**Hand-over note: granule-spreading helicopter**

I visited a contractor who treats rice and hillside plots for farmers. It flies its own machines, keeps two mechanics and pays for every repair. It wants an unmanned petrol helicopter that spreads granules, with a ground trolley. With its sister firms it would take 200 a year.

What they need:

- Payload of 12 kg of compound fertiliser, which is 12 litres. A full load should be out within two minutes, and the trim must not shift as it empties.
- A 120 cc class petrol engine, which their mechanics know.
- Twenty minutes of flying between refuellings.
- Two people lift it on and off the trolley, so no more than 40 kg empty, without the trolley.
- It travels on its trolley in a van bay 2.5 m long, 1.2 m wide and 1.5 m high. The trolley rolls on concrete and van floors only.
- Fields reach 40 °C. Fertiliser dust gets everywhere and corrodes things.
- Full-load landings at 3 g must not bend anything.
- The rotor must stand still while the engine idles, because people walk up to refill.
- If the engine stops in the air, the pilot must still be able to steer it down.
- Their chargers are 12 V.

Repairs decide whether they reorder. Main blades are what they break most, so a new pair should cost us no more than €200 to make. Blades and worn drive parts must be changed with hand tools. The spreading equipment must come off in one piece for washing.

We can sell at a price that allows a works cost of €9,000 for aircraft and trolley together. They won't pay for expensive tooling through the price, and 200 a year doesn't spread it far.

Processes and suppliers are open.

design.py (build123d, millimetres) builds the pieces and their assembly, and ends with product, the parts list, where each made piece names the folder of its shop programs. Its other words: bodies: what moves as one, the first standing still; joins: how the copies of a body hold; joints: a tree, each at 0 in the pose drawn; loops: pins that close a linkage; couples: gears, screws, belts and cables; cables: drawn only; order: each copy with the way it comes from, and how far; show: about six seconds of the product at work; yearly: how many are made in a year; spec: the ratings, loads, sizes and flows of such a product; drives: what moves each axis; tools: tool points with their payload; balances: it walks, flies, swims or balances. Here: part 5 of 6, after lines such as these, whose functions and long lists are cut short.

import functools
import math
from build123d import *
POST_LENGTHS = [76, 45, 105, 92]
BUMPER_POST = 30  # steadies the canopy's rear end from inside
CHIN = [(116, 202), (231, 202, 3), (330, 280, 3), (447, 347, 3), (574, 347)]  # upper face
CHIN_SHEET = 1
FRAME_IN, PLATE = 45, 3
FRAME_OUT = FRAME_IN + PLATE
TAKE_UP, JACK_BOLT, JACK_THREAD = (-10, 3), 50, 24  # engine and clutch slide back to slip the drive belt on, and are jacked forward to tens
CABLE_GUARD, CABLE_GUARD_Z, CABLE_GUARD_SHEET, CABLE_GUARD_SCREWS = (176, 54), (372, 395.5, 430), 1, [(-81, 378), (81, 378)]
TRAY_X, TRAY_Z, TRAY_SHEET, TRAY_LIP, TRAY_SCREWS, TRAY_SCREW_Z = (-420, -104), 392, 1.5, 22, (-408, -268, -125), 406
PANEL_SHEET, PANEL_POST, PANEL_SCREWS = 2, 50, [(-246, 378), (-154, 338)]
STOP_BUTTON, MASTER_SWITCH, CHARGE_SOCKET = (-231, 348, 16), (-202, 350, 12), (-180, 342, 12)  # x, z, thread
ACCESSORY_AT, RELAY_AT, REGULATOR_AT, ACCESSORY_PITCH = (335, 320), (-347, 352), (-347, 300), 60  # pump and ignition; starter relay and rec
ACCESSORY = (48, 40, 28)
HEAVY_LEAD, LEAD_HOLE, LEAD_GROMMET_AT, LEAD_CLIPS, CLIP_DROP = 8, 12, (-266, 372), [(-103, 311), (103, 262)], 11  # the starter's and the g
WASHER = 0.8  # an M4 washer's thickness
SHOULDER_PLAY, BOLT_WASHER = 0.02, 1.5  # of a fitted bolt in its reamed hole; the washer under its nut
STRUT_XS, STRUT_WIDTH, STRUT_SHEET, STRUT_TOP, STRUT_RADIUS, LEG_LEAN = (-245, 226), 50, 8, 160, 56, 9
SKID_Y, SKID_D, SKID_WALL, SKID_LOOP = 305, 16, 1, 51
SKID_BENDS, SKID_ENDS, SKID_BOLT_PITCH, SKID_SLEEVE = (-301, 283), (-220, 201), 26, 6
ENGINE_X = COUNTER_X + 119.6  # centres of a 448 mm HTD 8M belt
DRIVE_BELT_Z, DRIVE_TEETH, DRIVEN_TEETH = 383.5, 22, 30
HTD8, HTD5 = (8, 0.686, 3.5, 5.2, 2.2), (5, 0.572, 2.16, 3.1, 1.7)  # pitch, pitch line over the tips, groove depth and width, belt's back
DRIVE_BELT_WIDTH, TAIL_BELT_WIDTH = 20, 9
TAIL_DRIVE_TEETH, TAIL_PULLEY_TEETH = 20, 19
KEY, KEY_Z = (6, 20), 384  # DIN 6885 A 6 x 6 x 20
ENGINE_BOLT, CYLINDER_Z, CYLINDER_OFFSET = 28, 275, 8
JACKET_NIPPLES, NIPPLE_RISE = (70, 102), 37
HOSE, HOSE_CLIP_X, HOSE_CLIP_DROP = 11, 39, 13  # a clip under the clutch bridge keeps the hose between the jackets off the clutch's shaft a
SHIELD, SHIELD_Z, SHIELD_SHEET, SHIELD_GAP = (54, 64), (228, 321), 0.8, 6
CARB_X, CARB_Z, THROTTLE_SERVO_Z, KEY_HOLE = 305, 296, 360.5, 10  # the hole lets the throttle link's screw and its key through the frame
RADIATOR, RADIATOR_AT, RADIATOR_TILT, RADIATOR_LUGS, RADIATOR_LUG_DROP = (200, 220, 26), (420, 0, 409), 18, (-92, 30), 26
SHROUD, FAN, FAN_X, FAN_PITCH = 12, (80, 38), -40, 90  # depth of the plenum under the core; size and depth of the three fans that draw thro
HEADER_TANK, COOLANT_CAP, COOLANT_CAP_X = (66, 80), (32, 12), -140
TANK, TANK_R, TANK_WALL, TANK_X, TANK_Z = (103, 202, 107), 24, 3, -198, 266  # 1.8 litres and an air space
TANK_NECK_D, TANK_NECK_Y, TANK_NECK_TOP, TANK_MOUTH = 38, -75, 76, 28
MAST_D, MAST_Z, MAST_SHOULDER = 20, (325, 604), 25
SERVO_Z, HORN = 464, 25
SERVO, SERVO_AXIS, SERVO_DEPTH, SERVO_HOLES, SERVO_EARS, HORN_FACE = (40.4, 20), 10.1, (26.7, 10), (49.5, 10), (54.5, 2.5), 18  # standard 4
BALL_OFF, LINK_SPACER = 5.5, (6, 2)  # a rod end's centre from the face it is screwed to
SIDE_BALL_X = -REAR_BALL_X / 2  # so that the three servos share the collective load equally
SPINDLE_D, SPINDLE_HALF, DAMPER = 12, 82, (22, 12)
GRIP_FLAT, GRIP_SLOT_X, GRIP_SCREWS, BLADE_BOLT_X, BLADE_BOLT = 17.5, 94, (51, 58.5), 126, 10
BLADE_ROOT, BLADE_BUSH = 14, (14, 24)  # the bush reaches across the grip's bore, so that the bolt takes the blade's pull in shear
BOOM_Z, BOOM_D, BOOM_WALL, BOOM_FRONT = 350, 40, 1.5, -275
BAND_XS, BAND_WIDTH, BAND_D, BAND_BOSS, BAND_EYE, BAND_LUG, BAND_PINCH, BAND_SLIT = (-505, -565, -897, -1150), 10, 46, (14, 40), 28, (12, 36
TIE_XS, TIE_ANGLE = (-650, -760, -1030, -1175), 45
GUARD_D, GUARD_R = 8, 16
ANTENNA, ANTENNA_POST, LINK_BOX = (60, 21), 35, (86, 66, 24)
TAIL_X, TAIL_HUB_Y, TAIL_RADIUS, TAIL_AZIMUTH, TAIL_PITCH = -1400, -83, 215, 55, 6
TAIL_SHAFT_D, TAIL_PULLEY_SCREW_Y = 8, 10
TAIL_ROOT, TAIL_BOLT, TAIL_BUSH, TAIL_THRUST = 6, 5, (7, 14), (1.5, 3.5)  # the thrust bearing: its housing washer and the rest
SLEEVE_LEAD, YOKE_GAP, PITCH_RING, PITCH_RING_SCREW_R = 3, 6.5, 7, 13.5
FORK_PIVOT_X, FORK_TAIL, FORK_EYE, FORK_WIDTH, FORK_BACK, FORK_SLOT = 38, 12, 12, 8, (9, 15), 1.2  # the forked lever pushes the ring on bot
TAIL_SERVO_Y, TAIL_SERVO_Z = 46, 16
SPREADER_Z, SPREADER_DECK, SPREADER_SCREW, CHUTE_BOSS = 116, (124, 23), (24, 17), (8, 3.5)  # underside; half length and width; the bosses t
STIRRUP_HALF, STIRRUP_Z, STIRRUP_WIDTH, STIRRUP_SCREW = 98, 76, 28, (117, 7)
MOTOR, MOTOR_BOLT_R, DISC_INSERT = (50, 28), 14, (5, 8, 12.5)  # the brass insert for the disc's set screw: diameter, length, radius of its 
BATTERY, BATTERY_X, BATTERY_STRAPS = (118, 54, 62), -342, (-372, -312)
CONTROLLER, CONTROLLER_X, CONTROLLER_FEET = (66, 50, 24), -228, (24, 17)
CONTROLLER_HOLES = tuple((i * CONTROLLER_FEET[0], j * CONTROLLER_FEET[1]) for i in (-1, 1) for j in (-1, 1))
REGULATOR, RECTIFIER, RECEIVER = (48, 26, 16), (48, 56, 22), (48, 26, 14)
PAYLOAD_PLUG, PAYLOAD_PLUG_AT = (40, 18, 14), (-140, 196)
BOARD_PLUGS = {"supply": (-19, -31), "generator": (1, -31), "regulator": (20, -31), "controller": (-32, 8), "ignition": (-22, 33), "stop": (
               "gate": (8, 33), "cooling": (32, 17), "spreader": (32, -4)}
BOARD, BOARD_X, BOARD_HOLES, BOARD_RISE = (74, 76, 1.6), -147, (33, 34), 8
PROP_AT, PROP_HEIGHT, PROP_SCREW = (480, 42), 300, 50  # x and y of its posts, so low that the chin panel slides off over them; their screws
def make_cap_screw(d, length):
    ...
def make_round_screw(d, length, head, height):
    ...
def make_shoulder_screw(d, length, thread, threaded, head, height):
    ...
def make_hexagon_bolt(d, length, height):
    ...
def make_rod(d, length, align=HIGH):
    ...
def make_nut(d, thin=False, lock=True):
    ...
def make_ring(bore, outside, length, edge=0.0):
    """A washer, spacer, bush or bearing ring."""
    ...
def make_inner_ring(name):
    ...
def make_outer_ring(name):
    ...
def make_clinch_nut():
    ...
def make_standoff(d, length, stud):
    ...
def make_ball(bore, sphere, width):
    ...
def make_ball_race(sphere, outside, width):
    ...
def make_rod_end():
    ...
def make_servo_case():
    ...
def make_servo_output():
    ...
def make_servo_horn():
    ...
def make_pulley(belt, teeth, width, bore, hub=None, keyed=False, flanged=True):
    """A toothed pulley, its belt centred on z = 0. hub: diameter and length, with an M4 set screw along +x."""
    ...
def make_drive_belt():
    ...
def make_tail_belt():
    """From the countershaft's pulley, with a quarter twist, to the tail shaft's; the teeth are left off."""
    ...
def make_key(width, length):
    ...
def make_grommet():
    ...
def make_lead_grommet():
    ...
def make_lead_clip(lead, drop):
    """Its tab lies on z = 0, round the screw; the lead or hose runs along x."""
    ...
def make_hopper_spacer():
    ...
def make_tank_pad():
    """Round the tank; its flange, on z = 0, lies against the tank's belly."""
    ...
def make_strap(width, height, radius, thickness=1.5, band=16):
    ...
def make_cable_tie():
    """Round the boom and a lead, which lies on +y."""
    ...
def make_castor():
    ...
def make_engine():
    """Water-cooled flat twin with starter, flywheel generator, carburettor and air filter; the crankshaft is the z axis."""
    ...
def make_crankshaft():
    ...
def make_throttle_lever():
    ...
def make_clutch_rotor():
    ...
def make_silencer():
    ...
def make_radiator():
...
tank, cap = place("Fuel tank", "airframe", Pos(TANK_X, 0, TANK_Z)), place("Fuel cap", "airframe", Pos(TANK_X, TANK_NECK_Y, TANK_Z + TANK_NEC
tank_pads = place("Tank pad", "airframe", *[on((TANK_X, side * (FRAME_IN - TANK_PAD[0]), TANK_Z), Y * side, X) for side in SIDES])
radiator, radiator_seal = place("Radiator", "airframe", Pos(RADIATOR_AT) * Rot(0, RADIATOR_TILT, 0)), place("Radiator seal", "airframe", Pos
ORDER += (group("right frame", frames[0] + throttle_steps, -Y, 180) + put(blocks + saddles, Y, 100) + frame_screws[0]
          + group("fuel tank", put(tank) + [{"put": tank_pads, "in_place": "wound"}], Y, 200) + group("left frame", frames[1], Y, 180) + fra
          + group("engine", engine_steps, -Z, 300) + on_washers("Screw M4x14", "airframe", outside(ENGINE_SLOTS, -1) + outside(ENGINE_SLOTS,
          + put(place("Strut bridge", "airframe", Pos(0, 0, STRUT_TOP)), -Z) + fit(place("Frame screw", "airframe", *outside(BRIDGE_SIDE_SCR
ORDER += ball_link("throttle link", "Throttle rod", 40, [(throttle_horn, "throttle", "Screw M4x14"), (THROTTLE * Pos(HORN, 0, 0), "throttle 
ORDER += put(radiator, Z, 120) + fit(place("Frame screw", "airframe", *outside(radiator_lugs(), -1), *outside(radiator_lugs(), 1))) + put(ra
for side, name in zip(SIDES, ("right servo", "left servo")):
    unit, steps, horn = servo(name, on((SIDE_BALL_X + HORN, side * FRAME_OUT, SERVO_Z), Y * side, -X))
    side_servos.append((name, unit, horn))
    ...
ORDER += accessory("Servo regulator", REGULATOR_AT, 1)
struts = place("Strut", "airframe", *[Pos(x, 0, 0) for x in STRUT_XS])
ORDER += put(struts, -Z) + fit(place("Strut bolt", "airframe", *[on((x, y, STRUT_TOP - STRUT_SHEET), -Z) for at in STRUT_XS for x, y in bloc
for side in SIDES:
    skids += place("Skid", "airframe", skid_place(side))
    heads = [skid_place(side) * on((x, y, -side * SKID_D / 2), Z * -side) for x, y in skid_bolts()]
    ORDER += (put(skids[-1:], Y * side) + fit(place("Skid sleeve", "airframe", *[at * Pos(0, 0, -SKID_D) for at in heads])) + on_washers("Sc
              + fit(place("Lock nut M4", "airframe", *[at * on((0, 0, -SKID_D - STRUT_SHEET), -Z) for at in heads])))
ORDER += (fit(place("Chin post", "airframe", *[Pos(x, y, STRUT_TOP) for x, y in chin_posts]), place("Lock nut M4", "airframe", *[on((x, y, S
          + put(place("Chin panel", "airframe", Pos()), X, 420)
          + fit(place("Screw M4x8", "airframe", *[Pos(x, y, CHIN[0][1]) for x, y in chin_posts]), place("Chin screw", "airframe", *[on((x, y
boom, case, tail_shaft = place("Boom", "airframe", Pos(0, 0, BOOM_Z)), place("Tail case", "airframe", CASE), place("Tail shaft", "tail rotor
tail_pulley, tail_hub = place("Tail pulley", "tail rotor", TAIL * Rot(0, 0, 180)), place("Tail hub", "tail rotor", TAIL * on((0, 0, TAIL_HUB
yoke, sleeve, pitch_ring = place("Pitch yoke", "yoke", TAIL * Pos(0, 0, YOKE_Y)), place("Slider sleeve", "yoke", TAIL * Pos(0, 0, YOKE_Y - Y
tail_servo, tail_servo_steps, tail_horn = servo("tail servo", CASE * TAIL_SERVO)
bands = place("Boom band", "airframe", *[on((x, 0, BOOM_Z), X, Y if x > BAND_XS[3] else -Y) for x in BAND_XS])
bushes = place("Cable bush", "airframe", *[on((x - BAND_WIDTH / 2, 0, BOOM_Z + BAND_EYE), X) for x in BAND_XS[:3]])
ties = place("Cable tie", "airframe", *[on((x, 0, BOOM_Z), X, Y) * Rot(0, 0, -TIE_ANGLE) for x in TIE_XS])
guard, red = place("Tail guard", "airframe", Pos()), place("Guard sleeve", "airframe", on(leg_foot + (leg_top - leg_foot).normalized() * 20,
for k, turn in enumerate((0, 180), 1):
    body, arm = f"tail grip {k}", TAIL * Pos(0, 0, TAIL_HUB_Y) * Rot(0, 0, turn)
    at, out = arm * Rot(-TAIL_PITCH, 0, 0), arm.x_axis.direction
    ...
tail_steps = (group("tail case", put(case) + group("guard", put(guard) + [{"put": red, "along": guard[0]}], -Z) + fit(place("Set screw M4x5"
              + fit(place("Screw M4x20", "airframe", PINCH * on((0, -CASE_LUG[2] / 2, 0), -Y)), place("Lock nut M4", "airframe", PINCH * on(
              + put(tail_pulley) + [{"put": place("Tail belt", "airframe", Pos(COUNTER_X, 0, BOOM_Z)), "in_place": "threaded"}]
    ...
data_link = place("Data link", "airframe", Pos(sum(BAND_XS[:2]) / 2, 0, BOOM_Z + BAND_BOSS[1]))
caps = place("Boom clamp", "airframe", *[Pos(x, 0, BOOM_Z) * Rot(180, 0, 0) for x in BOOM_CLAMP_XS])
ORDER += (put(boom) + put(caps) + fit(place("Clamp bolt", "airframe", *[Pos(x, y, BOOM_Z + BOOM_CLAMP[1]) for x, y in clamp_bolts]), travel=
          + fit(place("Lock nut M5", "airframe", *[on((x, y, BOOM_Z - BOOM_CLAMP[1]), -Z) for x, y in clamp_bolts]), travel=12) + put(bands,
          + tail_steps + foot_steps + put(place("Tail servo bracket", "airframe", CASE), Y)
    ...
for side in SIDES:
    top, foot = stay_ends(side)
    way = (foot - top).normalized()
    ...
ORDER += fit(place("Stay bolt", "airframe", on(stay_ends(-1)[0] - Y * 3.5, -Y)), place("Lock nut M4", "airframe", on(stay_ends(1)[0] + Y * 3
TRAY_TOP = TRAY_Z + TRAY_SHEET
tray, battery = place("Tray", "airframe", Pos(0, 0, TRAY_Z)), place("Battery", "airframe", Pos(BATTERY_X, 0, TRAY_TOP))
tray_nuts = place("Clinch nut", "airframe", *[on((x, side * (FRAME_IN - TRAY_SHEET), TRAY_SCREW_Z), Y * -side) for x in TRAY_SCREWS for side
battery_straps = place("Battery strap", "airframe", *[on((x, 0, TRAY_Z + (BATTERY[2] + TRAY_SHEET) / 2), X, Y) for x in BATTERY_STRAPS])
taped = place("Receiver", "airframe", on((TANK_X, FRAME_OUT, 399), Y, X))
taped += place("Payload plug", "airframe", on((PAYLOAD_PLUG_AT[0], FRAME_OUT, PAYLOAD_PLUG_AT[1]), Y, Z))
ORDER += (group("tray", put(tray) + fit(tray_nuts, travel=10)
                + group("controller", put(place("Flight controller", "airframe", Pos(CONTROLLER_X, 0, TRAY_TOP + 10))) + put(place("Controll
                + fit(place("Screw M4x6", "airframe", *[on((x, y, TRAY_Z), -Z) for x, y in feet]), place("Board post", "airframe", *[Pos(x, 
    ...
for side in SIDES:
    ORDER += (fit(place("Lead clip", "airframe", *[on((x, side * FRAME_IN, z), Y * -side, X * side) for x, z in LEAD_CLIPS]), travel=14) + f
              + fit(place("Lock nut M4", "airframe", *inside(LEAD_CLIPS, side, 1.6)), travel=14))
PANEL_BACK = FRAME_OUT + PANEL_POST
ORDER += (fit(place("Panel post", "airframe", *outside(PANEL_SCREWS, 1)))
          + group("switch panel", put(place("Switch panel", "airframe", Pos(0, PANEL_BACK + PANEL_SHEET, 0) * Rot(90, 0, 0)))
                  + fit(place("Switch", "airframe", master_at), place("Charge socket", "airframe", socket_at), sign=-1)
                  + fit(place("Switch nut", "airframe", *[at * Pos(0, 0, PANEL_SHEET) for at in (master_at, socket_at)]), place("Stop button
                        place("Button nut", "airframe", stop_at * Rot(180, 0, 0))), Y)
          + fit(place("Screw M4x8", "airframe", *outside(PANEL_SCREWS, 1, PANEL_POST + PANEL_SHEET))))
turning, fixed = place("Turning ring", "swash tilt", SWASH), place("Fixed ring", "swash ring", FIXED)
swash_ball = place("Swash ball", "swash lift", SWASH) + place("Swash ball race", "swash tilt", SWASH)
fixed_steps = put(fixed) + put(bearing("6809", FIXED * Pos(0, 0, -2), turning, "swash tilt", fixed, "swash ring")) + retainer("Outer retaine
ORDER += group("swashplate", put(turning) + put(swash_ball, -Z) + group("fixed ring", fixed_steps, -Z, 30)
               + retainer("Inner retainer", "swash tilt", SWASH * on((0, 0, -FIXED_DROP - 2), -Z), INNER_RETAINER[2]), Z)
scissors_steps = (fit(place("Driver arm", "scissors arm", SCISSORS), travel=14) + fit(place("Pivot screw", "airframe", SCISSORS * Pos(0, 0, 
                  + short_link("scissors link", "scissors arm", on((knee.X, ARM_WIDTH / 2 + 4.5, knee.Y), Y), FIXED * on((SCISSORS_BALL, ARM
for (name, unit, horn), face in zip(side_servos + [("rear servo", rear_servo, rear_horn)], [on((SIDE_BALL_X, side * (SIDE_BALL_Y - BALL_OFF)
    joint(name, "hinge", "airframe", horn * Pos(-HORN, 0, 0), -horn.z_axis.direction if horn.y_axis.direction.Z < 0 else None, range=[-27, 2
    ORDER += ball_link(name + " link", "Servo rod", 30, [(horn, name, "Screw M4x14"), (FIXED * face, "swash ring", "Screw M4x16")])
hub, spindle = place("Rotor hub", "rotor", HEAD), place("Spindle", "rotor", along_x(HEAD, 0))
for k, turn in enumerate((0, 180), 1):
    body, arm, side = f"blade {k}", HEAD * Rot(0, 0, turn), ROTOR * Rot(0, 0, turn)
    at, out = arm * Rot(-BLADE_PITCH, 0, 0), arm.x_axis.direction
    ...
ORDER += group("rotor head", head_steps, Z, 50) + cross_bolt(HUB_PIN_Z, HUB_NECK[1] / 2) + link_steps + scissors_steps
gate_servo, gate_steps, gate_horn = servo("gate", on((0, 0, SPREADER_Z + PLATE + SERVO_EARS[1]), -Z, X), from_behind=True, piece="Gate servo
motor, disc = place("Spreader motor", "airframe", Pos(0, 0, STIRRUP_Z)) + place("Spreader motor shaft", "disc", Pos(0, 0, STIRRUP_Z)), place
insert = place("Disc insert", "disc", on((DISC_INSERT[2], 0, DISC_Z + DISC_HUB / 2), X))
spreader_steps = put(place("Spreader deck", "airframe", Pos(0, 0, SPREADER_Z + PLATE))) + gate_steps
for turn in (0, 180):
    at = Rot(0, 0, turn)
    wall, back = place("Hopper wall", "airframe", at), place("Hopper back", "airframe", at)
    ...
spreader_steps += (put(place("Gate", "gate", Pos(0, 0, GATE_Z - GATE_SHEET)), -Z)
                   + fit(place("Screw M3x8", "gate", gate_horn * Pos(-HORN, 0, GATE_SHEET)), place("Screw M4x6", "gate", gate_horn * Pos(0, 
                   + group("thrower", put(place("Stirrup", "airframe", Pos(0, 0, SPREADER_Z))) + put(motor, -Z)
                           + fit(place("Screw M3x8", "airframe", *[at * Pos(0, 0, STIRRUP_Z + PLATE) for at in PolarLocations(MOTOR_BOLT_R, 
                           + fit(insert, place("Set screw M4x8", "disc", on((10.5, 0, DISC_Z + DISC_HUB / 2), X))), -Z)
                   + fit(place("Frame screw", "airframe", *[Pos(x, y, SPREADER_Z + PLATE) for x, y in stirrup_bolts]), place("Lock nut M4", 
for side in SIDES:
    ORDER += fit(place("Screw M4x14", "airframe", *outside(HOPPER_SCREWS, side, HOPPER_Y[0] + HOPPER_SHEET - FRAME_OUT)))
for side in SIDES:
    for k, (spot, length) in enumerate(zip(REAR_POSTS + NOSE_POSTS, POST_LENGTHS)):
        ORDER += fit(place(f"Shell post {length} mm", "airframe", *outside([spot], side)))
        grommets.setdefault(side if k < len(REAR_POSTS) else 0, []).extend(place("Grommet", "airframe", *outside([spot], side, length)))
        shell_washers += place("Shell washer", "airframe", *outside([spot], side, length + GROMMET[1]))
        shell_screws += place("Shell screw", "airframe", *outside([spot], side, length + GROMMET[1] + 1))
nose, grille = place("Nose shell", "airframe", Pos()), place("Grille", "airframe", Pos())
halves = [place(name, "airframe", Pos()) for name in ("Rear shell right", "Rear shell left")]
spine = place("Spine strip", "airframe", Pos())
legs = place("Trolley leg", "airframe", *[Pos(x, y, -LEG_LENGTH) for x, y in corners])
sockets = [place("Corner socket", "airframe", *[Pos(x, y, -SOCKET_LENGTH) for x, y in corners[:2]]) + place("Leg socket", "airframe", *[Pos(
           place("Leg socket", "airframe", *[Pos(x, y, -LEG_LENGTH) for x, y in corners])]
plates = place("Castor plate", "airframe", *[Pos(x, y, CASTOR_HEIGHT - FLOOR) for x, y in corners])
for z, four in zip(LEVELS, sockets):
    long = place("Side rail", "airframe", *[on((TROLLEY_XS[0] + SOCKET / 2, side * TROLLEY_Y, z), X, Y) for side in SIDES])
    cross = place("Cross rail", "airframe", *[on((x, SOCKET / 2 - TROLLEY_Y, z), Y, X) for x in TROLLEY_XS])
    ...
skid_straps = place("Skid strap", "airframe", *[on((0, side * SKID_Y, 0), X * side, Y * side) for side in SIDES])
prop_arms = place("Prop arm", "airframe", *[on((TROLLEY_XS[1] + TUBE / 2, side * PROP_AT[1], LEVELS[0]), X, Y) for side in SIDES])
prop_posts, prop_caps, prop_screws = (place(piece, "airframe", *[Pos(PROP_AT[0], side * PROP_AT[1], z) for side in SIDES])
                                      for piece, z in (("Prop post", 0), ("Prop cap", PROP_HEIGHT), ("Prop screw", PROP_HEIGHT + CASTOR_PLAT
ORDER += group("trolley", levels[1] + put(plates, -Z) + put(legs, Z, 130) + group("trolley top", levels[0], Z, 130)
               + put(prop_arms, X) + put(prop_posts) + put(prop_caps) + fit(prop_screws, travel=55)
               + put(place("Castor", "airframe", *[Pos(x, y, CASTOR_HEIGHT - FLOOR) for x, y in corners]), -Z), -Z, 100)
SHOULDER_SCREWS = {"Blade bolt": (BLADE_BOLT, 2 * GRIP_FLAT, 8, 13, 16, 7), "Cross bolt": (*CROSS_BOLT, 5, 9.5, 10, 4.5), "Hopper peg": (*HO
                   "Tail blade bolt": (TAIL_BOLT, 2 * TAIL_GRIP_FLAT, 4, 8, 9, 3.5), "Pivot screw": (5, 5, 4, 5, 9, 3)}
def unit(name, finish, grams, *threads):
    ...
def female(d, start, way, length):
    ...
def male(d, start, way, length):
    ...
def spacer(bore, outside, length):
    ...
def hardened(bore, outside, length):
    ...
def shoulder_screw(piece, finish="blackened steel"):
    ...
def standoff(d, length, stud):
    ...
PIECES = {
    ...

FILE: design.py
    "Rod end ball": unit("wide-angle ball link M4, bore 4", "chrome", 2),
    "Damper": unit("rubber bush 12 x 22 x 12, 90 Shore A", "black rubber", 4) | {"material": "rubber NBR"},
    "Cable bush": unit("rubber sleeve 4 x 8 x 10", "black rubber", 0.5) | {"material": "rubber EPDM"},
    "Grommet": unit("rubber grommet for a 9 mm hole, bore 4", "black rubber", 1) | {"material": "rubber EPDM"},
    "Lead grommet": unit("rubber grommet for a 12 mm hole, bore 8", "black rubber", 1) | {"material": "rubber NBR"},
    "Lead clip": unit("cushioned P-clip 8 mm, for M4", "stainless steel", 4),
    "Hose clip": unit("cushioned P-clip 11 mm, for M4", "stainless steel", 5),
    "Controller mount": unit("rubber buffer mount 10 x 10 M4, stud and tapped hole", "black rubber", 3, male(4, (0, 0, 10), Z, 6), female(4, (0, 0, 0), Z, 5)),
    "Fuel cap": unit("expanding tank bung with pickup, filter, vent valve and plugged filler", "black plastic", 35) | {"material": "rubber NBR"},
    "Tank pad": unit("nitrile foam angle strip 12 x 9 x 3", "black rubber", 5) | {"material": "foam"},
    "Cable tie": unit("cable tie 3.6 x 150", "white plastic", 0.7) | {"material": "PA6", "flexible": True},
    "Bumper": unit("rubber bumper 10 x 10 with M4 stud", "black rubber", 2, male(4, (0, 0, 10), Z, 6)) | {"material": "rubber NR"},
    "Payload plug": unit("sealed, keyed plug and socket, 5 poles, 13 A", "black plastic", 14),
    "Shell washer": unit("wide washer ISO 7093 M4", "stainless steel", 0.8),
    "Disc insert": {"bought": "INSERT M4x8"},
    "Washer M4": {"bought": "ISO7089 M4"},
    "Washer M5": {"bought": "ISO7089 M5"},
    "Thrust shim": hardened(12.1, 19, 0.5),
    "Grip shim": hardened(12.1, 16.5, 0.5),
    "Spindle washer": hardened(8.4, 17, 3),
    "Blade bush": hardened(BLADE_BOLT + 0.02, *BLADE_BUSH),
    "Blade bolt washer": hardened(10.1, 18, BOLT_WASHER),
    "Cross bolt washer": hardened(6.1, 12, BOLT_WASHER),
    "Tail blade bush": hardened(TAIL_BOLT + 0.02, *TAIL_BUSH),
    "Tail grip shim": hardened(8.1, 10.5, 0.5),
    "Tail end washer": hardened(4.2, 10.5, 1),
    "Retaining washer": hardened(2.7, 8, 0.8),
    "Battery strap": unit("hook-and-loop strap 16 x 300", "black fabric", 5) | {"material": "fabric", "flexible": True},
    "Skid strap": unit("webbing strap 25 x 400 with cam buckle", "black fabric", 40) | {"material": "fabric", "flexible": True},
    "Castor": unit("stem castor 50 mm with brake, M8 x 15, 40 kg", "black rubber", 180, male(8, (0, 0, 0), Z, 15)),
    "Countershaft spacer": spacer(15.1, 20, 9),
    "Damper spacer": spacer(12.1, 16.5, 2),
    "Skid sleeve": spacer(4.2, SKID_SLEEVE, SKID_D),
    "Shield spacer": spacer(5.3, 10, SHIELD_GAP),
    "Link spacer": spacer(4.1, *LINK_SPACER),
    "Tail shaft spacer": spacer(8.1, 10.5, 9),
    "Tail shaft shim": spacer(8.1, 10.5, 3),
    "Slider spacer": spacer(12.1, 14.5, YOKE_GAP + 2),
    "Tail shaft washer": spacer(4.2, 10, 1.5),
    "Hopper spacer": unit("conical stainless spacer 4.3 x 8 to 16", "stainless steel", 4.6),
    "Chin post": standoff(4, CHIN[0][1] - CHIN_SHEET - STRUT_TOP, 14),
    "Bumper post": standoff(4, BUMPER_POST, 8),
    "Antenna post": standoff(4, ANTENNA_POST, 7),
    "Board post": standoff(3, BOARD_RISE, 6),
    "Panel post": standoff(4, PANEL_POST, 6),
    "Shell post 76 mm": standoff(4, POST_LENGTHS[0], 6),
    "Shell post 45 mm": standoff(4, POST_LENGTHS[1], 6),
    "Shell post 105 mm": standoff(4, POST_LENGTHS[2], 6),
    "Shell post 92 mm": standoff(4, POST_LENGTHS[3], 12),
    "Pivot screw": shoulder_screw("Pivot screw", "stainless steel"),
    "Hopper peg": shoulder_screw("Hopper peg", "stainless steel"),
    "Frame screw": {"bought": "ISO4762 M4x12"},
    "Servo screw": {"bought": "ISO4762 M3x6"},
    "Engine bolt": {"bought": "ISO4762 M6x20"},
    "Post screw": {"bought": "ISO4762 M6x25"},
    "Jack bolt": {"bought": f"ISO4017 M6x{JACK_BOLT}"},
    "Prop screw": {"bought": f"ISO4017 M8x{PROP_SCREW}"},
    "Cross bolt": shoulder_screw("Cross bolt"),
    "Gear screw": {"bought": "ISO7380 M4x30"},
    "Tower screw": {"bought": "ISO4762 M5x20"},
    "Silencer bolt": {"bought": "ISO4762 M5x65"},
    "Strut bolt": {"bought": "ISO4762 M5x20"},
    "Clamp bolt": {"bought": "ISO4762 M5x65"},
    "Stay bolt": {"bought": "ISO4762 M4x35"},
    "Spindle bolt": {"bought": "ISO4762 M8x20"},
    "Blade bolt": shoulder_screw("Blade bolt"),
    "Tail blade bolt": shoulder_screw("Tail blade bolt"),
    "Tail case bolt": {"bought": "ISO4762 M4x55"},
    "Screw M2.5x6": {"bought": "ISO4762 M2.5x6"},
    "Screw M3x8": {"bought": "ISO4762 M3x8"},
    "Screw M4x6": {"bought": "ISO4762 M4x6"},
    "Screw M4x8": {"bought": "ISO4762 M4x8"},
    "Screw M4x14": {"bought": "ISO4762 M4x14"},
    "Screw M4x16": {"bought": "ISO4762 M4x16"},
    "Screw M4x20": {"bought": "ISO4762 M4x20"},
    "Screw M4x30": {"bought": "ISO4762 M4x30"},
    "Screw M4x35": {"bought": "ISO4762 M4x35"},
    "Chute screw": {"bought": "ISO7380 M4x10"},
    "Chin screw": {"bought": "ISO7380 M5x12"},
    "Shell screw": {"bought": "ISO7380 M4x16"},
    "Chute tapping screw": {"bought": "TAPPING 4.2x13"},
    "Set screw M4x4": {"bought": "ISO4026 M4x4"},
    "Set screw M4x5": {"bought": "ISO4026 M4x5"},
    "Set screw M4x6": {"bought": "ISO4026 M4x6"},
    "Set screw M4x8": {"bought": "ISO4026 M4x8"},
    "Servo rod": {"bought": "ROD M4x30"},
    "Throttle rod": {"bought": "ROD M4x40"},
    "Pitch rod": {"bought": "ROD M4x55"},
    "Stay stud": {"bought": "ROD M4x20"},
    "Lock nut M3": {"bought": "ISO10511 M3"},
    "Lock nut M4": {"bought": "ISO10511 M4"},
    "Lock nut M5": {"bought": "ISO7040 M5"},
    "Lock nut M8": {"bought": "ISO7040 M8"},
    "Link lock nut": {"bought": "ISO4035 M4"},
    "Jack nut": {"bought": "ISO4035 M6"},
    "Peg nut": {"bought": "ISO4032 M5"},
    "Crank nut": {"bought": "ISO4035 M10"},
    "Clinch nut": {"bought": "CLINCH M4"},
}

if __name__ == "__main__":
    assembly = Compound(children=[
        *[at * make_nose_shell() for at in AT["Nose shell"]],  # Nose shell
        *[at * make_rear_shell_right() for at in AT["Rear shell right"]],  # Rear shell right
        *[at * make_rear_shell_left() for at in AT["Rear shell left"]],  # Rear shell left
        *[at * make_grille() for at in AT["Grille"]],  # Grille
        *[at * make_spine_strip() for at in AT["Spine strip"]],  # Spine strip
        *[at * make_chin_panel() for at in AT["Chin panel"]],  # Chin panel
        *[at * make_side_frame() for at in AT["Side frame"]],  # Side frame
        *[at * make_upper_deck() for at in AT["Upper deck"]],  # Upper deck
        *[at * make_mast_block() for at in AT["Mast block"]],  # Mast block
        *[at * make_bearing_block() for at in AT["Bearing block"]],  # Bearing block
        *[at * make_engine_plate() for at in AT["Engine plate"]],  # Engine plate
        *[at * make_clutch_bridge() for at in AT["Clutch bridge"]],  # Clutch bridge
        *[at * make_clutch_post() for at in AT["Clutch post"]],  # Clutch post
        *[at * make_cross_block() for at in AT["Cross block"]],  # Cross block
        *[at * make_strut_bridge() for at in AT["Strut bridge"]],  # Strut bridge
        *[at * make_boom_clamp() for at in AT["Boom clamp"]],  # Boom clamp
        *[at * make_tower() for at in AT["Tower"]],  # Tower
        *[at * make_gear_hub() for at in AT["Gear hub"]],  # Gear hub
        *[at * make_mast_collar() for at in AT["Mast collar"]],  # Mast collar
        *[at * make_boom_band() for at in AT["Boom band"]],  # Boom band
        *[at * make_tail_case() for at in AT["Tail case"]],  # Tail case
        *[at * make_servo_plate() for at in AT["Servo plate"]],  # Servo plate
        *[at * make_spreader_deck() for at in AT["Spreader deck"]],  # Spreader deck
        *[at * make_tray() for at in AT["Tray"]],  # Tray
        *[at * make_switch_panel() for at in AT["Switch panel"]],  # Switch panel
        *[at * make_cable_guard() for at in AT["Cable guard"]],  # Cable guard
        *[at * make_tail_servo_bracket() for at in AT["Tail servo bracket"]],  # Tail servo bracket
        *[at * make_stirrup() for at in AT["Stirrup"]],  # Stirrup
        *[at * make_power_board() for at in AT["Power board"]],  # Power board
        *[at * make_fuel_tank() for at in AT["Fuel tank"]],  # Fuel tank
        *[at * make_strut() for at in AT["Strut"]],  # Strut
        *[at * make_skid() for at in AT["Skid"]],  # Skid
        *[at * make_clutch_drum() for at in AT["Clutch drum"]],  # Clutch drum
        *[at * make_countershaft() for at in AT["Countershaft"]],  # Countershaft
        *[at * make_tail_hub() for at in AT["Tail hub"]],  # Tail hub
        *[at * make_mast() for at in AT["Mast"]],  # Mast
        *[at * make_spindle() for at in AT["Spindle"]],  # Spindle
        *[at * make_tail_shaft() for at in AT["Tail shaft"]],  # Tail shaft
        *[at * make_main_gear() for at in AT["Main gear"]],  # Main gear
        *[at * make_turning_ring() for at in AT["Turning ring"]],  # Turning ring
        *[at * make_fixed_ring() for at in AT["Fixed ring"]],  # Fixed ring
        *[at * make_rotor_hub() for at in AT["Rotor hub"]],  # Rotor hub
        *[at * make_blade_grip() for at in AT["Blade grip"]],  # Blade grip
        *[at * make_pitch_arm() for at in AT["Pitch arm"]],  # Pitch arm
        *[at * make_driver_arm() for at in AT["Driver arm"]],  # Driver arm
        *[at * make_tail_grip() for at in AT["Tail grip"]],  # Tail grip
        *[at * make_pitch_yoke() for at in AT["Pitch yoke"]],  # Pitch yoke
        *[at * make_pitch_ring() for at in AT["Pitch ring"]],  # Pitch ring
        *[at * make_pitch_fork() for at in AT["Pitch fork"]],  # Pitch fork
        *[at * make_tail_pushrod() for at in AT["Tail pushrod"]],  # Tail pushrod
        *[at * make_short_link() for at in AT["Short link"]],  # Short link
        *[at * make_scissors_bracket() for at in AT["Scissors bracket"]],  # Scissors bracket
        *[at * make_slider_sleeve() for at in AT["Slider sleeve"]],  # Slider sleeve
        *[at * make_main_blade() for at in AT["Main blade"]],  # Main blade
        *[at * make_blade_afterbody() for at in AT["Blade afterbody"]],  # Blade afterbody
        *[at * make_tail_blade() for at in AT["Tail blade"]],  # Tail blade
        *[at * make_tail_afterbody() for at in AT["Tail afterbody"]],  # Tail afterbody
        *[at * make_boom() for at in AT["Boom"]],  # Boom
        *[at * make_boom_stay() for at in AT["Boom stay"]],  # Boom stay
        *[at * make_tail_guard() for at in AT["Tail guard"]],  # Tail guard
        *[at * make_guard_sleeve() for at in AT["Guard sleeve"]],  # Guard sleeve
        *[at * make_heat_shield() for at in AT["Heat shield"]],  # Heat shield
        *[at * make_inner_retainer() for at in AT["Inner retainer"]],  # Inner retainer
        *[at * make_outer_retainer() for at in AT["Outer retainer"]],  # Outer retainer
        *[at * make_hopper_wall() for at in AT["Hopper wall"]],  # Hopper wall
        *[at * make_hopper_back() for at in AT["Hopper back"]],  # Hopper back
        *[at * make_gate() for at in AT["Gate"]],  # Gate
        *[at * make_trolley_leg() for at in AT["Trolley leg"]],  # Trolley leg
        *[at * make_leg_socket() for at in AT["Leg socket"]],  # Leg socket
        *[at * make_side_rail() for at in AT["Side rail"]],  # Side rail
        *[at * make_cross_rail() for at in AT["Cross rail"]],  # Cross rail
        *[at * make_skid_rail() for at in AT["Skid rail"]],  # Skid rail
        *[at * make_shelf_bar() for at in AT["Shelf bar"]],  # Shelf bar
        *[at * make_castor_plate() for at in AT["Castor plate"]],  # Castor plate
        *[at * make_prop_arm() for at in AT["Prop arm"]],  # Prop arm
        *[at * make_prop_post() for at in AT["Prop post"]],  # Prop post
        *[at * make_prop_cap() for at in AT["Prop cap"]],  # Prop cap
        *[at * make_leg_socket() for at in AT["Corner socket"]],  # Corner socket
        *[at * make_chute() for at in AT["Chute"]],  # Chute
        *[at * make_spreader_disc() for at in AT["Spreader disc"]],  # Spreader disc
        *[at * make_engine() for at in AT["Engine"]],  # Engine
        *[at * make_crankshaft() for at in AT["Crankshaft"]],  # Crankshaft
        *[at * make_throttle_lever() for at in AT["Throttle lever"]],  # Throttle lever
        *[at * make_silencer() for at in AT["Silencer"]],  # Silencer
        *[at * make_clutch_rotor() for at in AT["Clutch rotor"]],  # Clutch rotor
        *[at * make_radiator() for at in AT["Radiator"]],  # Radiator
        *[at * make_accessory() for at in AT["Coolant pump"]],  # Coolant pump
        *[at * make_radiator_seal() for at in AT["Radiator seal"]],  # Radiator seal
        *[at * make_accessory(ACCESSORY) for at in AT["Ignition unit"]],  # Ignition unit
        *[at * make_accessory(ACCESSORY) for at in AT["Starter relay"]],  # Starter relay
        *[at * make_accessory(RECTIFIER) for at in AT["Rectifier"]],  # Rectifier
        *[at * make_box_unit(BATTERY) for at in AT["Battery"]],  # Battery
        *[at * make_box_unit(CONTROLLER, CONTROLLER_HOLES, 4, 7) for at in AT["Flight controller"]],  # Flight controller
        *[at * make_accessory(REGULATOR) for at in AT["Servo regulator"]],  # Servo regulator
        *[at * make_box_unit(RECEIVER) for at in AT["Receiver"]],  # Receiver
        *[at * make_data_link() for at in AT["Data link"]],  # Data link
        *[at * make_antenna() for at in AT["Antenna"]],  # Antenna
        *[at * make_switch() for at in AT["Switch"]],  # Switch
        *[at * make_nut(12, True) for at in AT["Switch nut"]],  # Switch nut
        *[at * make_stop_button() for at in AT["Stop button"]],  # Stop button
        *[at * make_nut(16, True) for at in AT["Button nut"]],  # Button nut
        *[at * make_charge_socket() for at in AT["Charge socket"]],  # Charge socket
        *[at * make_servo_case() for at in AT["Servo"]],  # Servo
        *[at * make_servo_output() for at in AT["Servo output"]],  # Servo output
        *[at * make_servo_case() for at in AT["Gate servo"]],  # Gate servo
        *[at * make_servo_output() for at in AT["Gate servo output"]],  # Gate servo output
        *[at * make_servo_horn() for at in AT["Servo horn"]],  # Servo horn
        *[at * make_spreader_motor() for at in AT["Spreader motor"]],  # Spreader motor
        *[at * make_spreader_shaft() for at in AT["Spreader motor shaft"]],  # Spreader motor shaft
        *[at * make_pulley(HTD8, DRIVE_TEETH, DRIVE_BELT_WIDTH, 20, (36, 10), True) for at in AT["Drive pulley"]],  # Drive pulley
        *[at * make_pulley(HTD8, DRIVEN_TEETH, DRIVE_BELT_WIDTH + 2, 39.98, flanged=False) for at in AT["Driven pulley"]],  # Driven pulley
        *[at * make_pulley(HTD5, TAIL_DRIVE_TEETH, TAIL_BELT_WIDTH, 15.02, (26, 9)) for at in AT["Tail drive pulley"]],  # Tail drive pulley
        *[at * make_pulley(HTD5, TAIL_PULLEY_TEETH, TAIL_BELT_WIDTH, TAIL_SHAFT_D, (16, 6)) for at in AT["Tail pulley"]],  # Tail pulley
        *[at * make_drive_belt() for at in AT["Drive belt"]],  # Drive belt
        *[at * make_tail_belt() for at in AT["Tail belt"]],  # Tail belt
        *[at * make_ring(17, 40, 12, 0.6) for at in AT["Freewheel"]],  # Freewheel
        *[at * make_key(*KEY) for at in AT["Pulley key"]],  # Pulley key
        *[at * make_inner_ring("6004") for at in AT["Bearing 6004 inner ring"]],  # Bearing 6004 inner ring
        *[at * make_outer_ring("6004") for at in AT["Bearing 6004 outer ring"]],  # Bearing 6004 outer ring
        *[at * make_inner_ring("6002") for at in AT["Bearing 6002 inner ring"]],  # Bearing 6002 inner ring
        *[at * make_outer_ring("6002") for at in AT["Bearing 6002 outer ring"]],  # Bearing 6002 outer ring
        *[at * make_inner_ring("6001") for at in AT["Bearing 6001 inner ring"]],  # Bearing 6001 inner ring
        *[at * make_outer_ring("6001") for at in AT["Bearing 6001 outer ring"]],  # Bearing 6001 outer ring
        *[at * make_inner_ring("6801") for at in AT["Bearing 6801 inner ring"]],  # Bearing 6801 inner ring
        *[at * make_outer_ring("6801") for at in AT["Bearing 6801 outer ring"]],  # Bearing 6801 outer ring
        *[at * make_inner_ring("688") for at in AT["Bearing 688 inner ring"]],  # Bearing 688 inner ring
        *[at * make_outer_ring("688") for at in AT["Bearing 688 outer ring"]],  # Bearing 688 outer ring
        *[at * make_inner_ring("698") for at in AT["Bearing 698 inner ring"]],  # Bearing 698 inner ring
        *[at * make_outer_ring("698") for at in AT["Bearing 698 outer ring"]],  # Bearing 698 outer ring
        *[at * make_inner_ring("6809") for at in AT["Bearing 6809 inner ring"]],  # Bearing 6809 inner ring
        *[at * make_outer_ring("6809") for at in AT["Bearing 6809 outer ring"]],  # Bearing 6809 outer ring
        *[at * make_thrust_ball_bearing_housing_washer() for at in AT["Thrust bearing housing washer"]],  # Thrust bearing housing washer
        *[at * make_thrust_ball_bearing_balls() for at in AT["Thrust bearing balls"]],  # Thrust bearing balls
        *[at * make_thrust_ball_bearing_shaft_washer() for at in AT["Thrust bearing shaft washer"]],  # Thrust bearing shaft washer
        *[at * make_ring(8.2, 15.98, TAIL_THRUST[0]) for at in AT["Tail thrust washer"]],  # Tail thrust washer
        *[at * make_ring(8, 15.8, TAIL_THRUST[1]) for at in AT["Tail thrust bearing"]],  # Tail thrust bearing
        *[at * make_ball(MAST_D, 29, 16) for at in AT["Swash ball"]],  # Swash ball
        *[at * make_ball_race(29, 35, 12) for at in AT["Swash ball race"]],  # Swash ball race
        *[at * make_ball(4, 8, 5) for at in AT["Ball joint ball"]],  # Ball joint ball
        *[at * make_ball_race(8, 12, 3) for at in AT["Ball joint race"]],  # Ball joint race
        *[at * make_rod_end() for at in AT["Rod end"]],  # Rod end
        *[at * make_ball(4, 9.5, 7) for at in AT["Rod end ball"]],  # Rod end ball
        *[at * make_ring(SPINDLE_D, *DAMPER, 0.5) for at in AT["Damper"]],  # Damper
        *[at * make_ring(4, GUARD_D + 0.16, BAND_WIDTH, 0.5) for at in AT["Cable bush"]],  # Cable bush
        *[at * make_grommet() for at in AT["Grommet"]],  # Grommet
        *[at * make_lead_grommet() for at in AT["Lead grommet"]],  # Lead grommet
        *[at * make_lead_clip(HEAVY_LEAD, CLIP_DROP) for at in AT["Lead clip"]],  # Lead clip
        *[at * make_lead_clip(HOSE, HOSE_CLIP_DROP) for at in AT["Hose clip"]],  # Hose clip
        *[at * make_buffer() for at in AT["Controller mount"]],  # Controller mount
        *[at * make_fuel_cap() for at in AT["Fuel cap"]],  # Fuel cap
        *[at * make_tank_pad() for at in AT["Tank pad"]],  # Tank pad
        *[at * make_cable_tie() for at in AT["Cable tie"]],  # Cable tie
        *[at * make_buffer(False) for at in AT["Bumper"]],  # Bumper
        *[at * make_box_unit(PAYLOAD_PLUG) for at in AT["Payload plug"]],  # Payload plug
        *[at * make_ring(4.3, 12, 1) for at in AT["Shell washer"]],  # Shell washer
        *[at * make_insert() for at in AT["Disc insert"]],  # Disc insert
        *[at * make_ring(4.3, 9, WASHER) for at in AT["Washer M4"]],  # Washer M4
        *[at * make_ring(5.3, 10, 1) for at in AT["Washer M5"]],  # Washer M5
        *[at * make_ring(12.1, 19, 0.5) for at in AT["Thrust shim"]],  # Thrust shim
        *[at * make_ring(12.1, 16.5, 0.5) for at in AT["Grip shim"]],  # Grip shim
        *[at * make_ring(8.4, 17, 3) for at in AT["Spindle washer"]],  # Spindle washer
        *[at * make_ring(BLADE_BOLT + 0.02, *BLADE_BUSH) for at in AT["Blade bush"]],  # Blade bush
        *[at * make_ring(10.1, 18, BOLT_WASHER) for at in AT["Blade bolt washer"]],  # Blade bolt washer
        *[at * make_ring(6.1, 12, BOLT_WASHER) for at in AT["Cross bolt washer"]],  # Cross bolt washer
        *[at * make_ring(TAIL_BOLT + 0.02, *TAIL_BUSH) for at in AT["Tail blade bush"]],  # Tail blade bush
        *[at * make_ring(8.1, 10.5, 0.5) for at in AT["Tail grip shim"]],  # Tail grip shim
        *[at * make_ring(4.2, 10.5, 1) for at in AT["Tail end washer"]],  # Tail end washer
        *[at * make_ring(2.7, 8, 0.8) for at in AT["Retaining washer"]],  # Retaining washer
        *[at * make_strap(BATTERY[1], BATTERY[2] + TRAY_SHEET, 1) for at in AT["Battery strap"]],  # Battery strap
        *[at * make_skid_strap() for at in AT["Skid strap"]],  # Skid strap
        *[at * make_castor() for at in AT["Castor"]],  # Castor
        *[at * make_ring(15.1, 20, 9) for at in AT["Countershaft spacer"]],  # Countershaft spacer
        *[at * make_ring(12.1, 16.5, 2) for at in AT["Damper spacer"]],  # Damper spacer
        *[at * make_ring(4.2, SKID_SLEEVE, SKID_D) for at in AT["Skid sleeve"]],  # Skid sleeve
        *[at * make_ring(5.3, 10, SHIELD_GAP) for at in AT["Shield spacer"]],  # Shield spacer
        *[at * make_ring(4.1, *LINK_SPACER) for at in AT["Link spacer"]],  # Link spacer
        *[at * make_ring(8.1, 10.5, 9) for at in AT["Tail shaft spacer"]],  # Tail shaft spacer
        *[at * make_ring(8.1, 10.5, 3) for at in AT["Tail shaft shim"]],  # Tail shaft shim
        *[at * make_ring(12.1, 14.5, YOKE_GAP + 2) for at in AT["Slider spacer"]],  # Slider spacer
        *[at * make_ring(4.2, 10, 1.5) for at in AT["Tail shaft washer"]],  # Tail shaft washer
        *[at * make_hopper_spacer() for at in AT["Hopper spacer"]],  # Hopper spacer
        *[at * make_standoff(4, CHIN[0][1] - CHIN_SHEET - STRUT_TOP, 14) for at in AT["Chin post"]],  # Chin post
        *[at * make_standoff(4, BUMPER_POST, 8) for at in AT["Bumper post"]],  # Bumper post
        *[at * make_standoff(4, ANTENNA_POST, 7) for at in AT["Antenna post"]],  # Antenna post
        *[at * make_standoff(3, BOARD_RISE, 6) for at in AT["Board post"]],  # Board post
        *[at * make_standoff(4, PANEL_POST, 6) for at in AT["Panel post"]],  # Panel post
        *[at * make_standoff(4, POST_LENGTHS[0], 6) for at in AT["Shell post 76 mm"]],  # Shell post 76 mm
        *[at * make_standoff(4, POST_LENGTHS[1], 6) for at in AT["Shell post 45 mm"]],  # Shell post 45 mm
        *[at * make_standoff(4, POST_LENGTHS[2], 6) for at in AT["Shell post 105 mm"]],  # Shell post 105 mm
        *[at * make_standoff(4, POST_LENGTHS[3], 12) for at in AT["Shell post 92 mm"]],  # Shell post 92 mm
        *[at * make_shoulder_screw(*SHOULDER_SCREWS["Pivot screw"]) for at in AT["Pivot screw"]],  # Pivot screw
        *[at * make_shoulder_screw(*SHOULDER_SCREWS["Hopper peg"]) for at in AT["Hopper peg"]],  # Hopper peg
        *[at * make_cap_screw(4, 12) for at in AT["Frame screw"]],  # Frame screw
        *[at * make_cap_screw(3, 6) for at in AT["Servo screw"]],  # Servo screw
        *[at * make_cap_screw(6, 20) for at in AT["Engine bolt"]],  # Engine bolt
        *[at * make_cap_screw(6, 25) for at in AT["Post screw"]],  # Post screw
        *[at * make_hexagon_bolt(6, JACK_BOLT, 4) for at in AT["Jack bolt"]],  # Jack bolt
        *[at * make_hexagon_bolt(8, PROP_SCREW, 5.3) for at in AT["Prop screw"]],  # Prop screw
        *[at * make_shoulder_screw(*SHOULDER_SCREWS["Cross bolt"]) for at in AT["Cross bolt"]],  # Cross bolt
        *[at * make_round_screw(4, 30, 7.6, 2.2) for at in AT["Gear screw"]],  # Gear screw
        *[at * make_cap_screw(5, 20) for at in AT["Tower screw"]],  # Tower screw
        *[at * make_cap_screw(5, 65) for at in AT["Silencer bolt"]],  # Silencer bolt
        *[at * make_cap_screw(5, 20) for at in AT["Strut bolt"]],  # Strut bolt
        *[at * make_cap_screw(5, 65) for at in AT["Clamp bolt"]],  # Clamp bolt
        *[at * make_cap_screw(4, 35) for at in AT["Stay bolt"]],  # Stay bolt
        *[at * make_cap_screw(8, 20) for at in AT["Spindle bolt"]],  # Spindle bolt
        *[at * make_shoulder_screw(*SHOULDER_SCREWS["Blade bolt"]) for at in AT["Blade bolt"]],  # Blade bolt
        *[at * make_shoulder_screw(*SHOULDER_SCREWS["Tail blade bolt"]) for at in AT["Tail blade bolt"]],  # Tail blade bolt
        *[at * make_cap_screw(4, 55) for at in AT["Tail case bolt"]],  # Tail case bolt
        *[at * make_cap_screw(2.5, 6) for at in AT["Screw M2.5x6"]],  # Screw M2.5x6
        *[at * make_cap_screw(3, 8) for at in AT["Screw M3x8"]],  # Screw M3x8
        *[at * make_cap_screw(4, 6) for at in AT["Screw M4x6"]],  # Screw M4x6
        *[at * make_cap_screw(4, 8) for at in AT["Screw M4x8"]],  # Screw M4x8
        *[at * make_cap_screw(4, 14) for at in AT["Screw M4x14"]],  # Screw M4x14
        *[at * make_cap_screw(4, 16) for at in AT["Screw M4x16"]],  # Screw M4x16
        *[at * make_cap_screw(4, 20) for at in AT["Screw M4x20"]],  # Screw M4x20
        *[at * make_cap_screw(4, 30) for at in AT["Screw M4x30"]],  # Screw M4x30
        *[at * make_cap_screw(4, 35) for at in AT["Screw M4x35"]],  # Screw M4x35
        *[at * make_round_screw(4, 10, 7.6, 2.2) for at in AT["Chute screw"]],  # Chute screw
        *[at * make_round_screw(5, 12, 9.5, 2.75) for at in AT["Chin screw"]],  # Chin screw
        *[at * make_round_screw(4, 16, 7.6, 2.2) for at in AT["Shell screw"]],  # Shell screw
        *[at * make_round_screw(4.2, 13, 8, 3.1) for at in AT["Chute tapping screw"]],  # Chute tapping screw
        *[at * make_rod(4, 4) for at in AT["Set screw M4x4"]],  # Set screw M4x4
        *[at * make_rod(4, 5) for at in AT["Set screw M4x5"]],  # Set screw M4x5
        *[at * make_rod(4, 6) for at in AT["Set screw M4x6"]],  # Set screw M4x6
        *[at * make_rod(4, 8) for at in AT["Set screw M4x8"]],  # Set screw M4x8
        *[at * make_rod(4, 30) for at in AT["Servo rod"]],  # Servo rod
        *[at * make_rod(4, 40) for at in AT["Throttle rod"]],  # Throttle rod
        *[at * make_rod(4, 55) for at in AT["Pitch rod"]],  # Pitch rod
        *[at * make_rod(4, 20) for at in AT["Stay stud"]],  # Stay stud
        *[at * make_nut(3) for at in AT["Lock nut M3"]],  # Lock nut M3
        *[at * make_nut(4) for at in AT["Lock nut M4"]],  # Lock nut M4
        *[at * make_nut(5) for at in AT["Lock nut M5"]],  # Lock nut M5
        *[at * make_nut(8) for at in AT["Lock nut M8"]],  # Lock nut M8
        *[at * make_nut(4, True) for at in AT["Link lock nut"]],  # Link lock nut
        *[at * make_nut(6, True) for at in AT["Jack nut"]],  # Jack nut
        *[at * make_nut(5, lock=False) for at in AT["Peg nut"]],  # Peg nut
        *[at * make_nut(10, True) for at in AT["Crank nut"]],  # Crank nut
        *[at * make_clinch_nut() for at in AT["Clinch nut"]],  # Clinch nut
    ])


def drive(name, by, rated, peak, speed):
    return {"joint": name, "by": by, "rated": rated, "peak": peak, "speed": speed}

def cable(d, finish, *points):
    """A lead or hose on the airframe through (x, y, z) points; one with a vector after its numbers has that direction."""
    spots, through = [Vector(*p[:3]) for p in points], []
    legs = [(b - a).normalized() for a, b in zip(spots, spots[1:])]
    for k, p in enumerate(points):
        way = p[3] if len(p) > 3 else sum(legs[max(k - 1, 0):k + 1], Vector())
        through.append(["airframe", point(spots[k]), [round(v, 3) for v in way.normalized()]])
    return {"d": d, "finish": finish, "through": through}


def plug(name, way=Z, aside=0):
    x, y = BOARD_PLUGS[name]
    return BOARD_X + x, y + aside, TRAY_TOP + BOARD_RISE + BOARD[2] + 1, way


def lane(y):
    """Forward beside the frames, between the hoppers' roofs and the main gear."""
    return [(-135, y, 425), (-98, y, LANE_Z, X), (98, y, LANE_Z, X)]


def from_controller(y):
    return [(CONTROLLER_X + CONTROLLER[0] / 2, y, TRAY_TOP + 22, X), (CONTROLLER_X + 46, y, 436, Z)]


def from_battery(y):
    return BATTERY_X + BATTERY[0] / 2, y, TRAY_TOP + BATTERY[2] / 2, X


def heavy_lead(side):
    """From outside, through the grommet, forward between the frames and through both clips."""
    (x, z), y = LEAD_GROMMET_AT, side * (FRAME_IN - HEAVY_LEAD / 2 - 1.5)
    return [(x - 24, side * 78, z - 4, X), *[(x, side * u, z, Y * -side) for u in (FRAME_OUT + 5, FRAME_IN - 3)], (x + 24, side * 18, z + 3, X), (-200, side * 29, 368), (-165, side * 32, 345),
            *[(u + i * 6, y, v - CLIP_DROP, X) for u, v in LEAD_CLIPS for i in SIDES]]


def through_hose_clip():
    """From the left to the right."""
    return [(*(HOSE_CLIP * Pos(i * 5, -HOSE_CLIP_DROP, HOSE / 2 + 1.5)).position, -Y) for i in (1, -1)]


def on_unit(spot, side, x, z, y, way):
    """On a unit on a side frame: x and z from its middle, y from the frame."""
    return spot[0] + x, side * (FRAME_OUT + y), spot[1] + z, way


def payload_plug(end, aside):
    """At the upper (1) or lower (-1) end of the spreader's plug."""
    return PAYLOAD_PLUG_AT[0] + aside, FRAME_OUT + PAYLOAD_PLUG[2] / 2, PAYLOAD_PLUG_AT[1] + end * PAYLOAD_PLUG[0] / 2, -Z


def nipple(side, k, way):
    return ENGINE_X + side * CYLINDER_OFFSET, side * JACKET_NIPPLES[k], CYLINDER_Z + NIPPLE_RISE, way


def on_radiator(x, y, z):
    return tuple((Pos(RADIATOR_AT) * Rot(0, RADIATOR_TILT, 0) * Pos(x, y, z)).position)


BLACK, RED, YELLOW = "black rubber", "#a02820 rubber", "#d8b040 rubber"
LANE_Z = (HOPPER_TOP + CABLE_GUARD_Z[1] - CABLE_GUARD_SHEET) / 2
RADIATOR_FORWARD = Vector(on_radiator(1, 0, 0)) - Vector(RADIATOR_AT)
AFT, EYES = [(-215, 34, 452), (-400, 36, 430), (-470, 6, 384)], [(x, 0, BOOM_Z + BAND_EYE, -X) for x in BAND_XS[:3]]
TIED = [(x, (BOOM_D + 3) / 2 * math.sin(math.radians(TIE_ANGLE)), BOOM_Z + (BOOM_D + 3) / 2 * math.cos(math.radians(TIE_ANGLE)), -X) for x in TIE_XS]
# Supply: the engine's 300 W generator and its rectifier hold the power board at 14.2 V (21 A; flight takes about 18) and charge the 12.8 V 5 Ah battery.
#   Either source alone carries the controls. The board gives the controller the battery's voltage, and the radiator's thermistor gives it the coolant's heat.
#   The relay's box beside the battery fuses every lead that leaves it: starter 100 A (live only while cranking), master switch 40 A, charging socket 10 A.
#   7.4 V, 25 A, behind a 20 A fuse: the servo regulator feeds the controller's servo rail, which drives the five flight servos (4 A each at stall, 13 A from the board).
#   5 V, 1.5 A, behind a fuse: the board's converter feeds the controller, receiver, data link and antenna.
#   12 V, each behind a fuse of its own in a holder: ignition 1 A, pump and fans 6.5 A, disc motor 8 A at its limit, gate servo 2.5 A, starter relay 0.3 A; 32 A in all at the peak.
#   The board switches ignition, cooling, disc motor and starter relay on the controller's signals, and passes the gate's signal on through a resistor.
#   The ignition is switched in its plus, where the stop button lies too. Its plug's third pin takes its tachometer signal over the board to the governor.
# Each lead is one sheath with all its cores. The spring clips on the hoses' nipples are left off
CABLES = [
    cable(HEAVY_LEAD, RED, from_battery(13.5), (-266, 42, 436), (-300, 68, 425), on_unit(RELAY_AT, 1, -10, 20, 14, -Z)),
    cable(6, RED, on_unit(RELAY_AT, 1, 14, 20, 22, Z), (-296, 84, 402), (-230, 88, 398), (MASTER_SWITCH[0] - 3, 92, MASTER_SWITCH[1] + 13, -Z)),
    cable(6, RED, (MASTER_SWITCH[0] + 3, 83, MASTER_SWITCH[1] + 13, Z), (-192, 72, 428), (-178, 20, 462), plug("supply", -Z)),
    cable(4, RED, (CHARGE_SOCKET[0], PANEL_BACK - 16, CHARGE_SOCKET[1], -Y), (-200, 60, 331), (-270, 59, 332), on_unit(RELAY_AT, 1, 24, -14, 11, -X)),
    cable(HEAVY_LEAD, BLACK, on_unit(RELAY_AT, 1, 24, 12, 22, X), *heavy_lead(1), (ENGINE_X - 73.5, 13.5, 250, X - Y)),  # starter
    cable(HEAVY_LEAD, BLACK, on_unit(RELAY_AT, -1, 24, 14, 17, X), *heavy_lead(-1), (150, -34, 236), (ENGINE_X - 28.5, -28.5, 218, X + Y)),  # generator
    cable(6, RED, on_unit(RELAY_AT, -1, 10, 28, 12, Z), (-300, -62, 428), (-190, -48, 448), plug("generator", -Z)),
    cable(3, BLACK, plug("starter"), (-170, 52, 436), (-290, 56, 420), on_unit(RELAY_AT, 1, 4, 20, 6, -Z)),
    cable(3, RED, plug("stop"), (-196, 64, 426), (-224, 70, 390), (STOP_BUTTON[0], 70, STOP_BUTTON[1] + 7.5, -Z)),
    cable(5, RED, plug("regulator"), (-146, 0, 452), (-200, 54, 452), (-296, 94, 385), (-298, 90, 325), on_unit(REGULATOR_AT, 1, 24, 5, 9, -X)),
    cable(5, RED, on_unit(REGULATOR_AT, 1, 24, -6, 9, X), (-286, 98, 318), (-280, 100, 390), (-244, 60, 440), (CONTROLLER_X - 12, CONTROLLER[1] / 2, 420, -Y)),
    cable(4, BLACK, *from_controller(12.5)[:1], plug("controller", -Z)),
    cable(3, BLACK, (TANK_X - RECEIVER[0] / 2, 55, 399, -X), (-236, 55, 414), (-228, 42, 428), (CONTROLLER_X + 4, CONTROLLER[1] / 2, 420, -Y)),
    *[cable(3, BLACK, *from_controller(side * 6), (-160, side * 40, 448), *lane(side * 58), (138, side * 57, 435), (140, side * 42, 470),
            (SIDE_BALL_X + HORN + SERVO[0] - SERVO_AXIS, side * 28, SERVO_Z, -X)) for side in SIDES],
    cable(3, BLACK, *from_controller(-3), (-140, -24, 456), (-75, -54, 470), (-42, -54, 468), (-32, -HORN - SERVO_AXIS, SERVO_Z, Y)),  # rear servo
    cable(3, BLACK, *from_controller(-12), (-160, -46, 448), *lane(-63), (190, -58, 380), (CARB_X - SERVO_AXIS, -62, THROTTLE_SERVO_Z, X)),
    cable(3, BLACK, plug("gate"), (-136, 46, 428), (-126, 62, 410), (-130, 63, 370, -Z), (-128, 63, 300, -Z), payload_plug(1, 4.5)),
    cable(3, BLACK, payload_plug(-1, 4.5), (-126, 52, 148), (-90, 16, 142), (SERVO_AXIS - SERVO[0], 0, SPREADER_Z + 26, X)),  # gate servo
    cable(3, BLACK, *from_controller(0), *AFT, *EYES, TIED[2], (BAND_XS[3], 19, 369, -X), TIED[3], (-1295, 34, 358),
          (TAIL_X + HORN - FORK_TAIL + SERVO[0] - SERVO_AXIS, TAIL_SERVO_Y, BOOM_Z - 5, -X)),
    cable(4, BLACK, *from_controller(3), *[(x, y, z + 5) for x, y, z in AFT[:2]], (sum(BAND_XS[:2]) / 2 + LINK_BOX[0] / 2, 16, 402, -X)),
    cable(3, BLACK, (sum(BAND_XS[:2]) / 2 - LINK_BOX[0] / 2, 16, 402, -X), *TIED[:2], (-845, 14, 367, -X), (BAND_XS[2] + 17, 8, BOOM_Z + BAND_BOSS[1] + ANTENNA_POST, Z)),
    cable(4, BLACK, plug("spreader"), (-118, 30, 436), (-122, 66, 420), (-128, 70, 370, -Z), (-128, 70, 300, -Z), payload_plug(1, -4.5)),
    cable(4, BLACK, payload_plug(-1, -4.5), (-142, 44, 120), (-105, 26, 68), (-MOTOR[0] / 2, 0, STIRRUP_Z - MOTOR[1] / 2, X)),  # disc motor
    cable(4, RED, plug("ignition"), (-154, 0, 446), *lane(-69), (270, -84, 366), (312, -82, 356), on_unit(ACCESSORY_AT, -1, -8, 20, 22, -Z)),
    cable(3, BLACK, on_unit(ACCESSORY_AT, -1, -24, -12, 12, -X), (286, -60, 307), (274, -46, 304), (ENGINE_X + 34, -22, 296, Y - X)),  # pickup
    cable(6, BLACK, on_unit(ACCESSORY_AT, -1, -8, -10, 28, -Y), (310, -140, 305), (262, -190, 285), (ENGINE_X - CYLINDER_OFFSET, -162, CYLINDER_Z, Y)),
    cable(6, BLACK, on_unit(ACCESSORY_AT, -1, -24, 12, 22, -X), (282, -76, 312), (271, -66, 266), (276, -36, 250), (285, 0, 250, Y), (276, 44, 251), (286, 84, 266), (288, 178, 278),
          (ENGINE_X + CYLINDER_OFFSET, 162, CYLINDER_Z, -Y)),
    cable(4, BLACK, plug("cooling"), (-124, 48, 436), *lane(66)[1:], (280, 62, 376), on_unit(ACCESSORY_AT, 1, 0, 20, 16, -Z)),
    cable(3, BLACK, on_unit(ACCESSORY_AT, 1, 14, 14, 16, X + Z), (385, 64, 345), (412, 64, 352), (*on_radiator(FAN_X + FAN[0] / 2, 64, -SHROUD - FAN[1] + 8), -X)),  # fans
    cable(3, BLACK, *from_controller(-9), (-160, -54, 452), *lane(-86), (200, -84, 412), (266, -70, 452), (*on_radiator(COOLANT_CAP_X, -HEADER_TANK[1] / 2, 12), Y)),  # thermistor
    cable(6, YELLOW, (TANK_X + 8, TANK_NECK_Y, TANK_Z + TANK_NECK_TOP + 22, Z), (-160, -78, 386), *lane(-78)[1:], (190, -58, 345), (250, -57, 328), (268, -56, 296), (278, -40, 284), (302, -13, 283, Y)),  # fuel
    cable(6, YELLOW, (TANK_X - 4, TANK_NECK_Y - 7, TANK_Z + TANK_NECK_TOP + 22, Z), (-228, -98, 390), (-262, -104, 345), (-268, -84, 260), (-276, -66, 200), (-282, -60, 140)),  # the tank's vent, overboard
    cable(6, BLACK, (*on_radiator(COOLANT_CAP_X, HEADER_TANK[1] / 2 + 10, RADIATOR[2] - 5), Y), (292, 84, 452), (296, 128, 380), (300, 112, 305), (302, 66, 288), (302, 53, 262, -Z), (302, 53, 205)),  # the cap's overflow
    cable(HOSE, BLACK, on_unit(ACCESSORY_AT, 1, -10, 30, 44, Z), (284, 97, 386), nipple(1, 1, -Z)),  # coolant: pump, left and right jackets, radiator
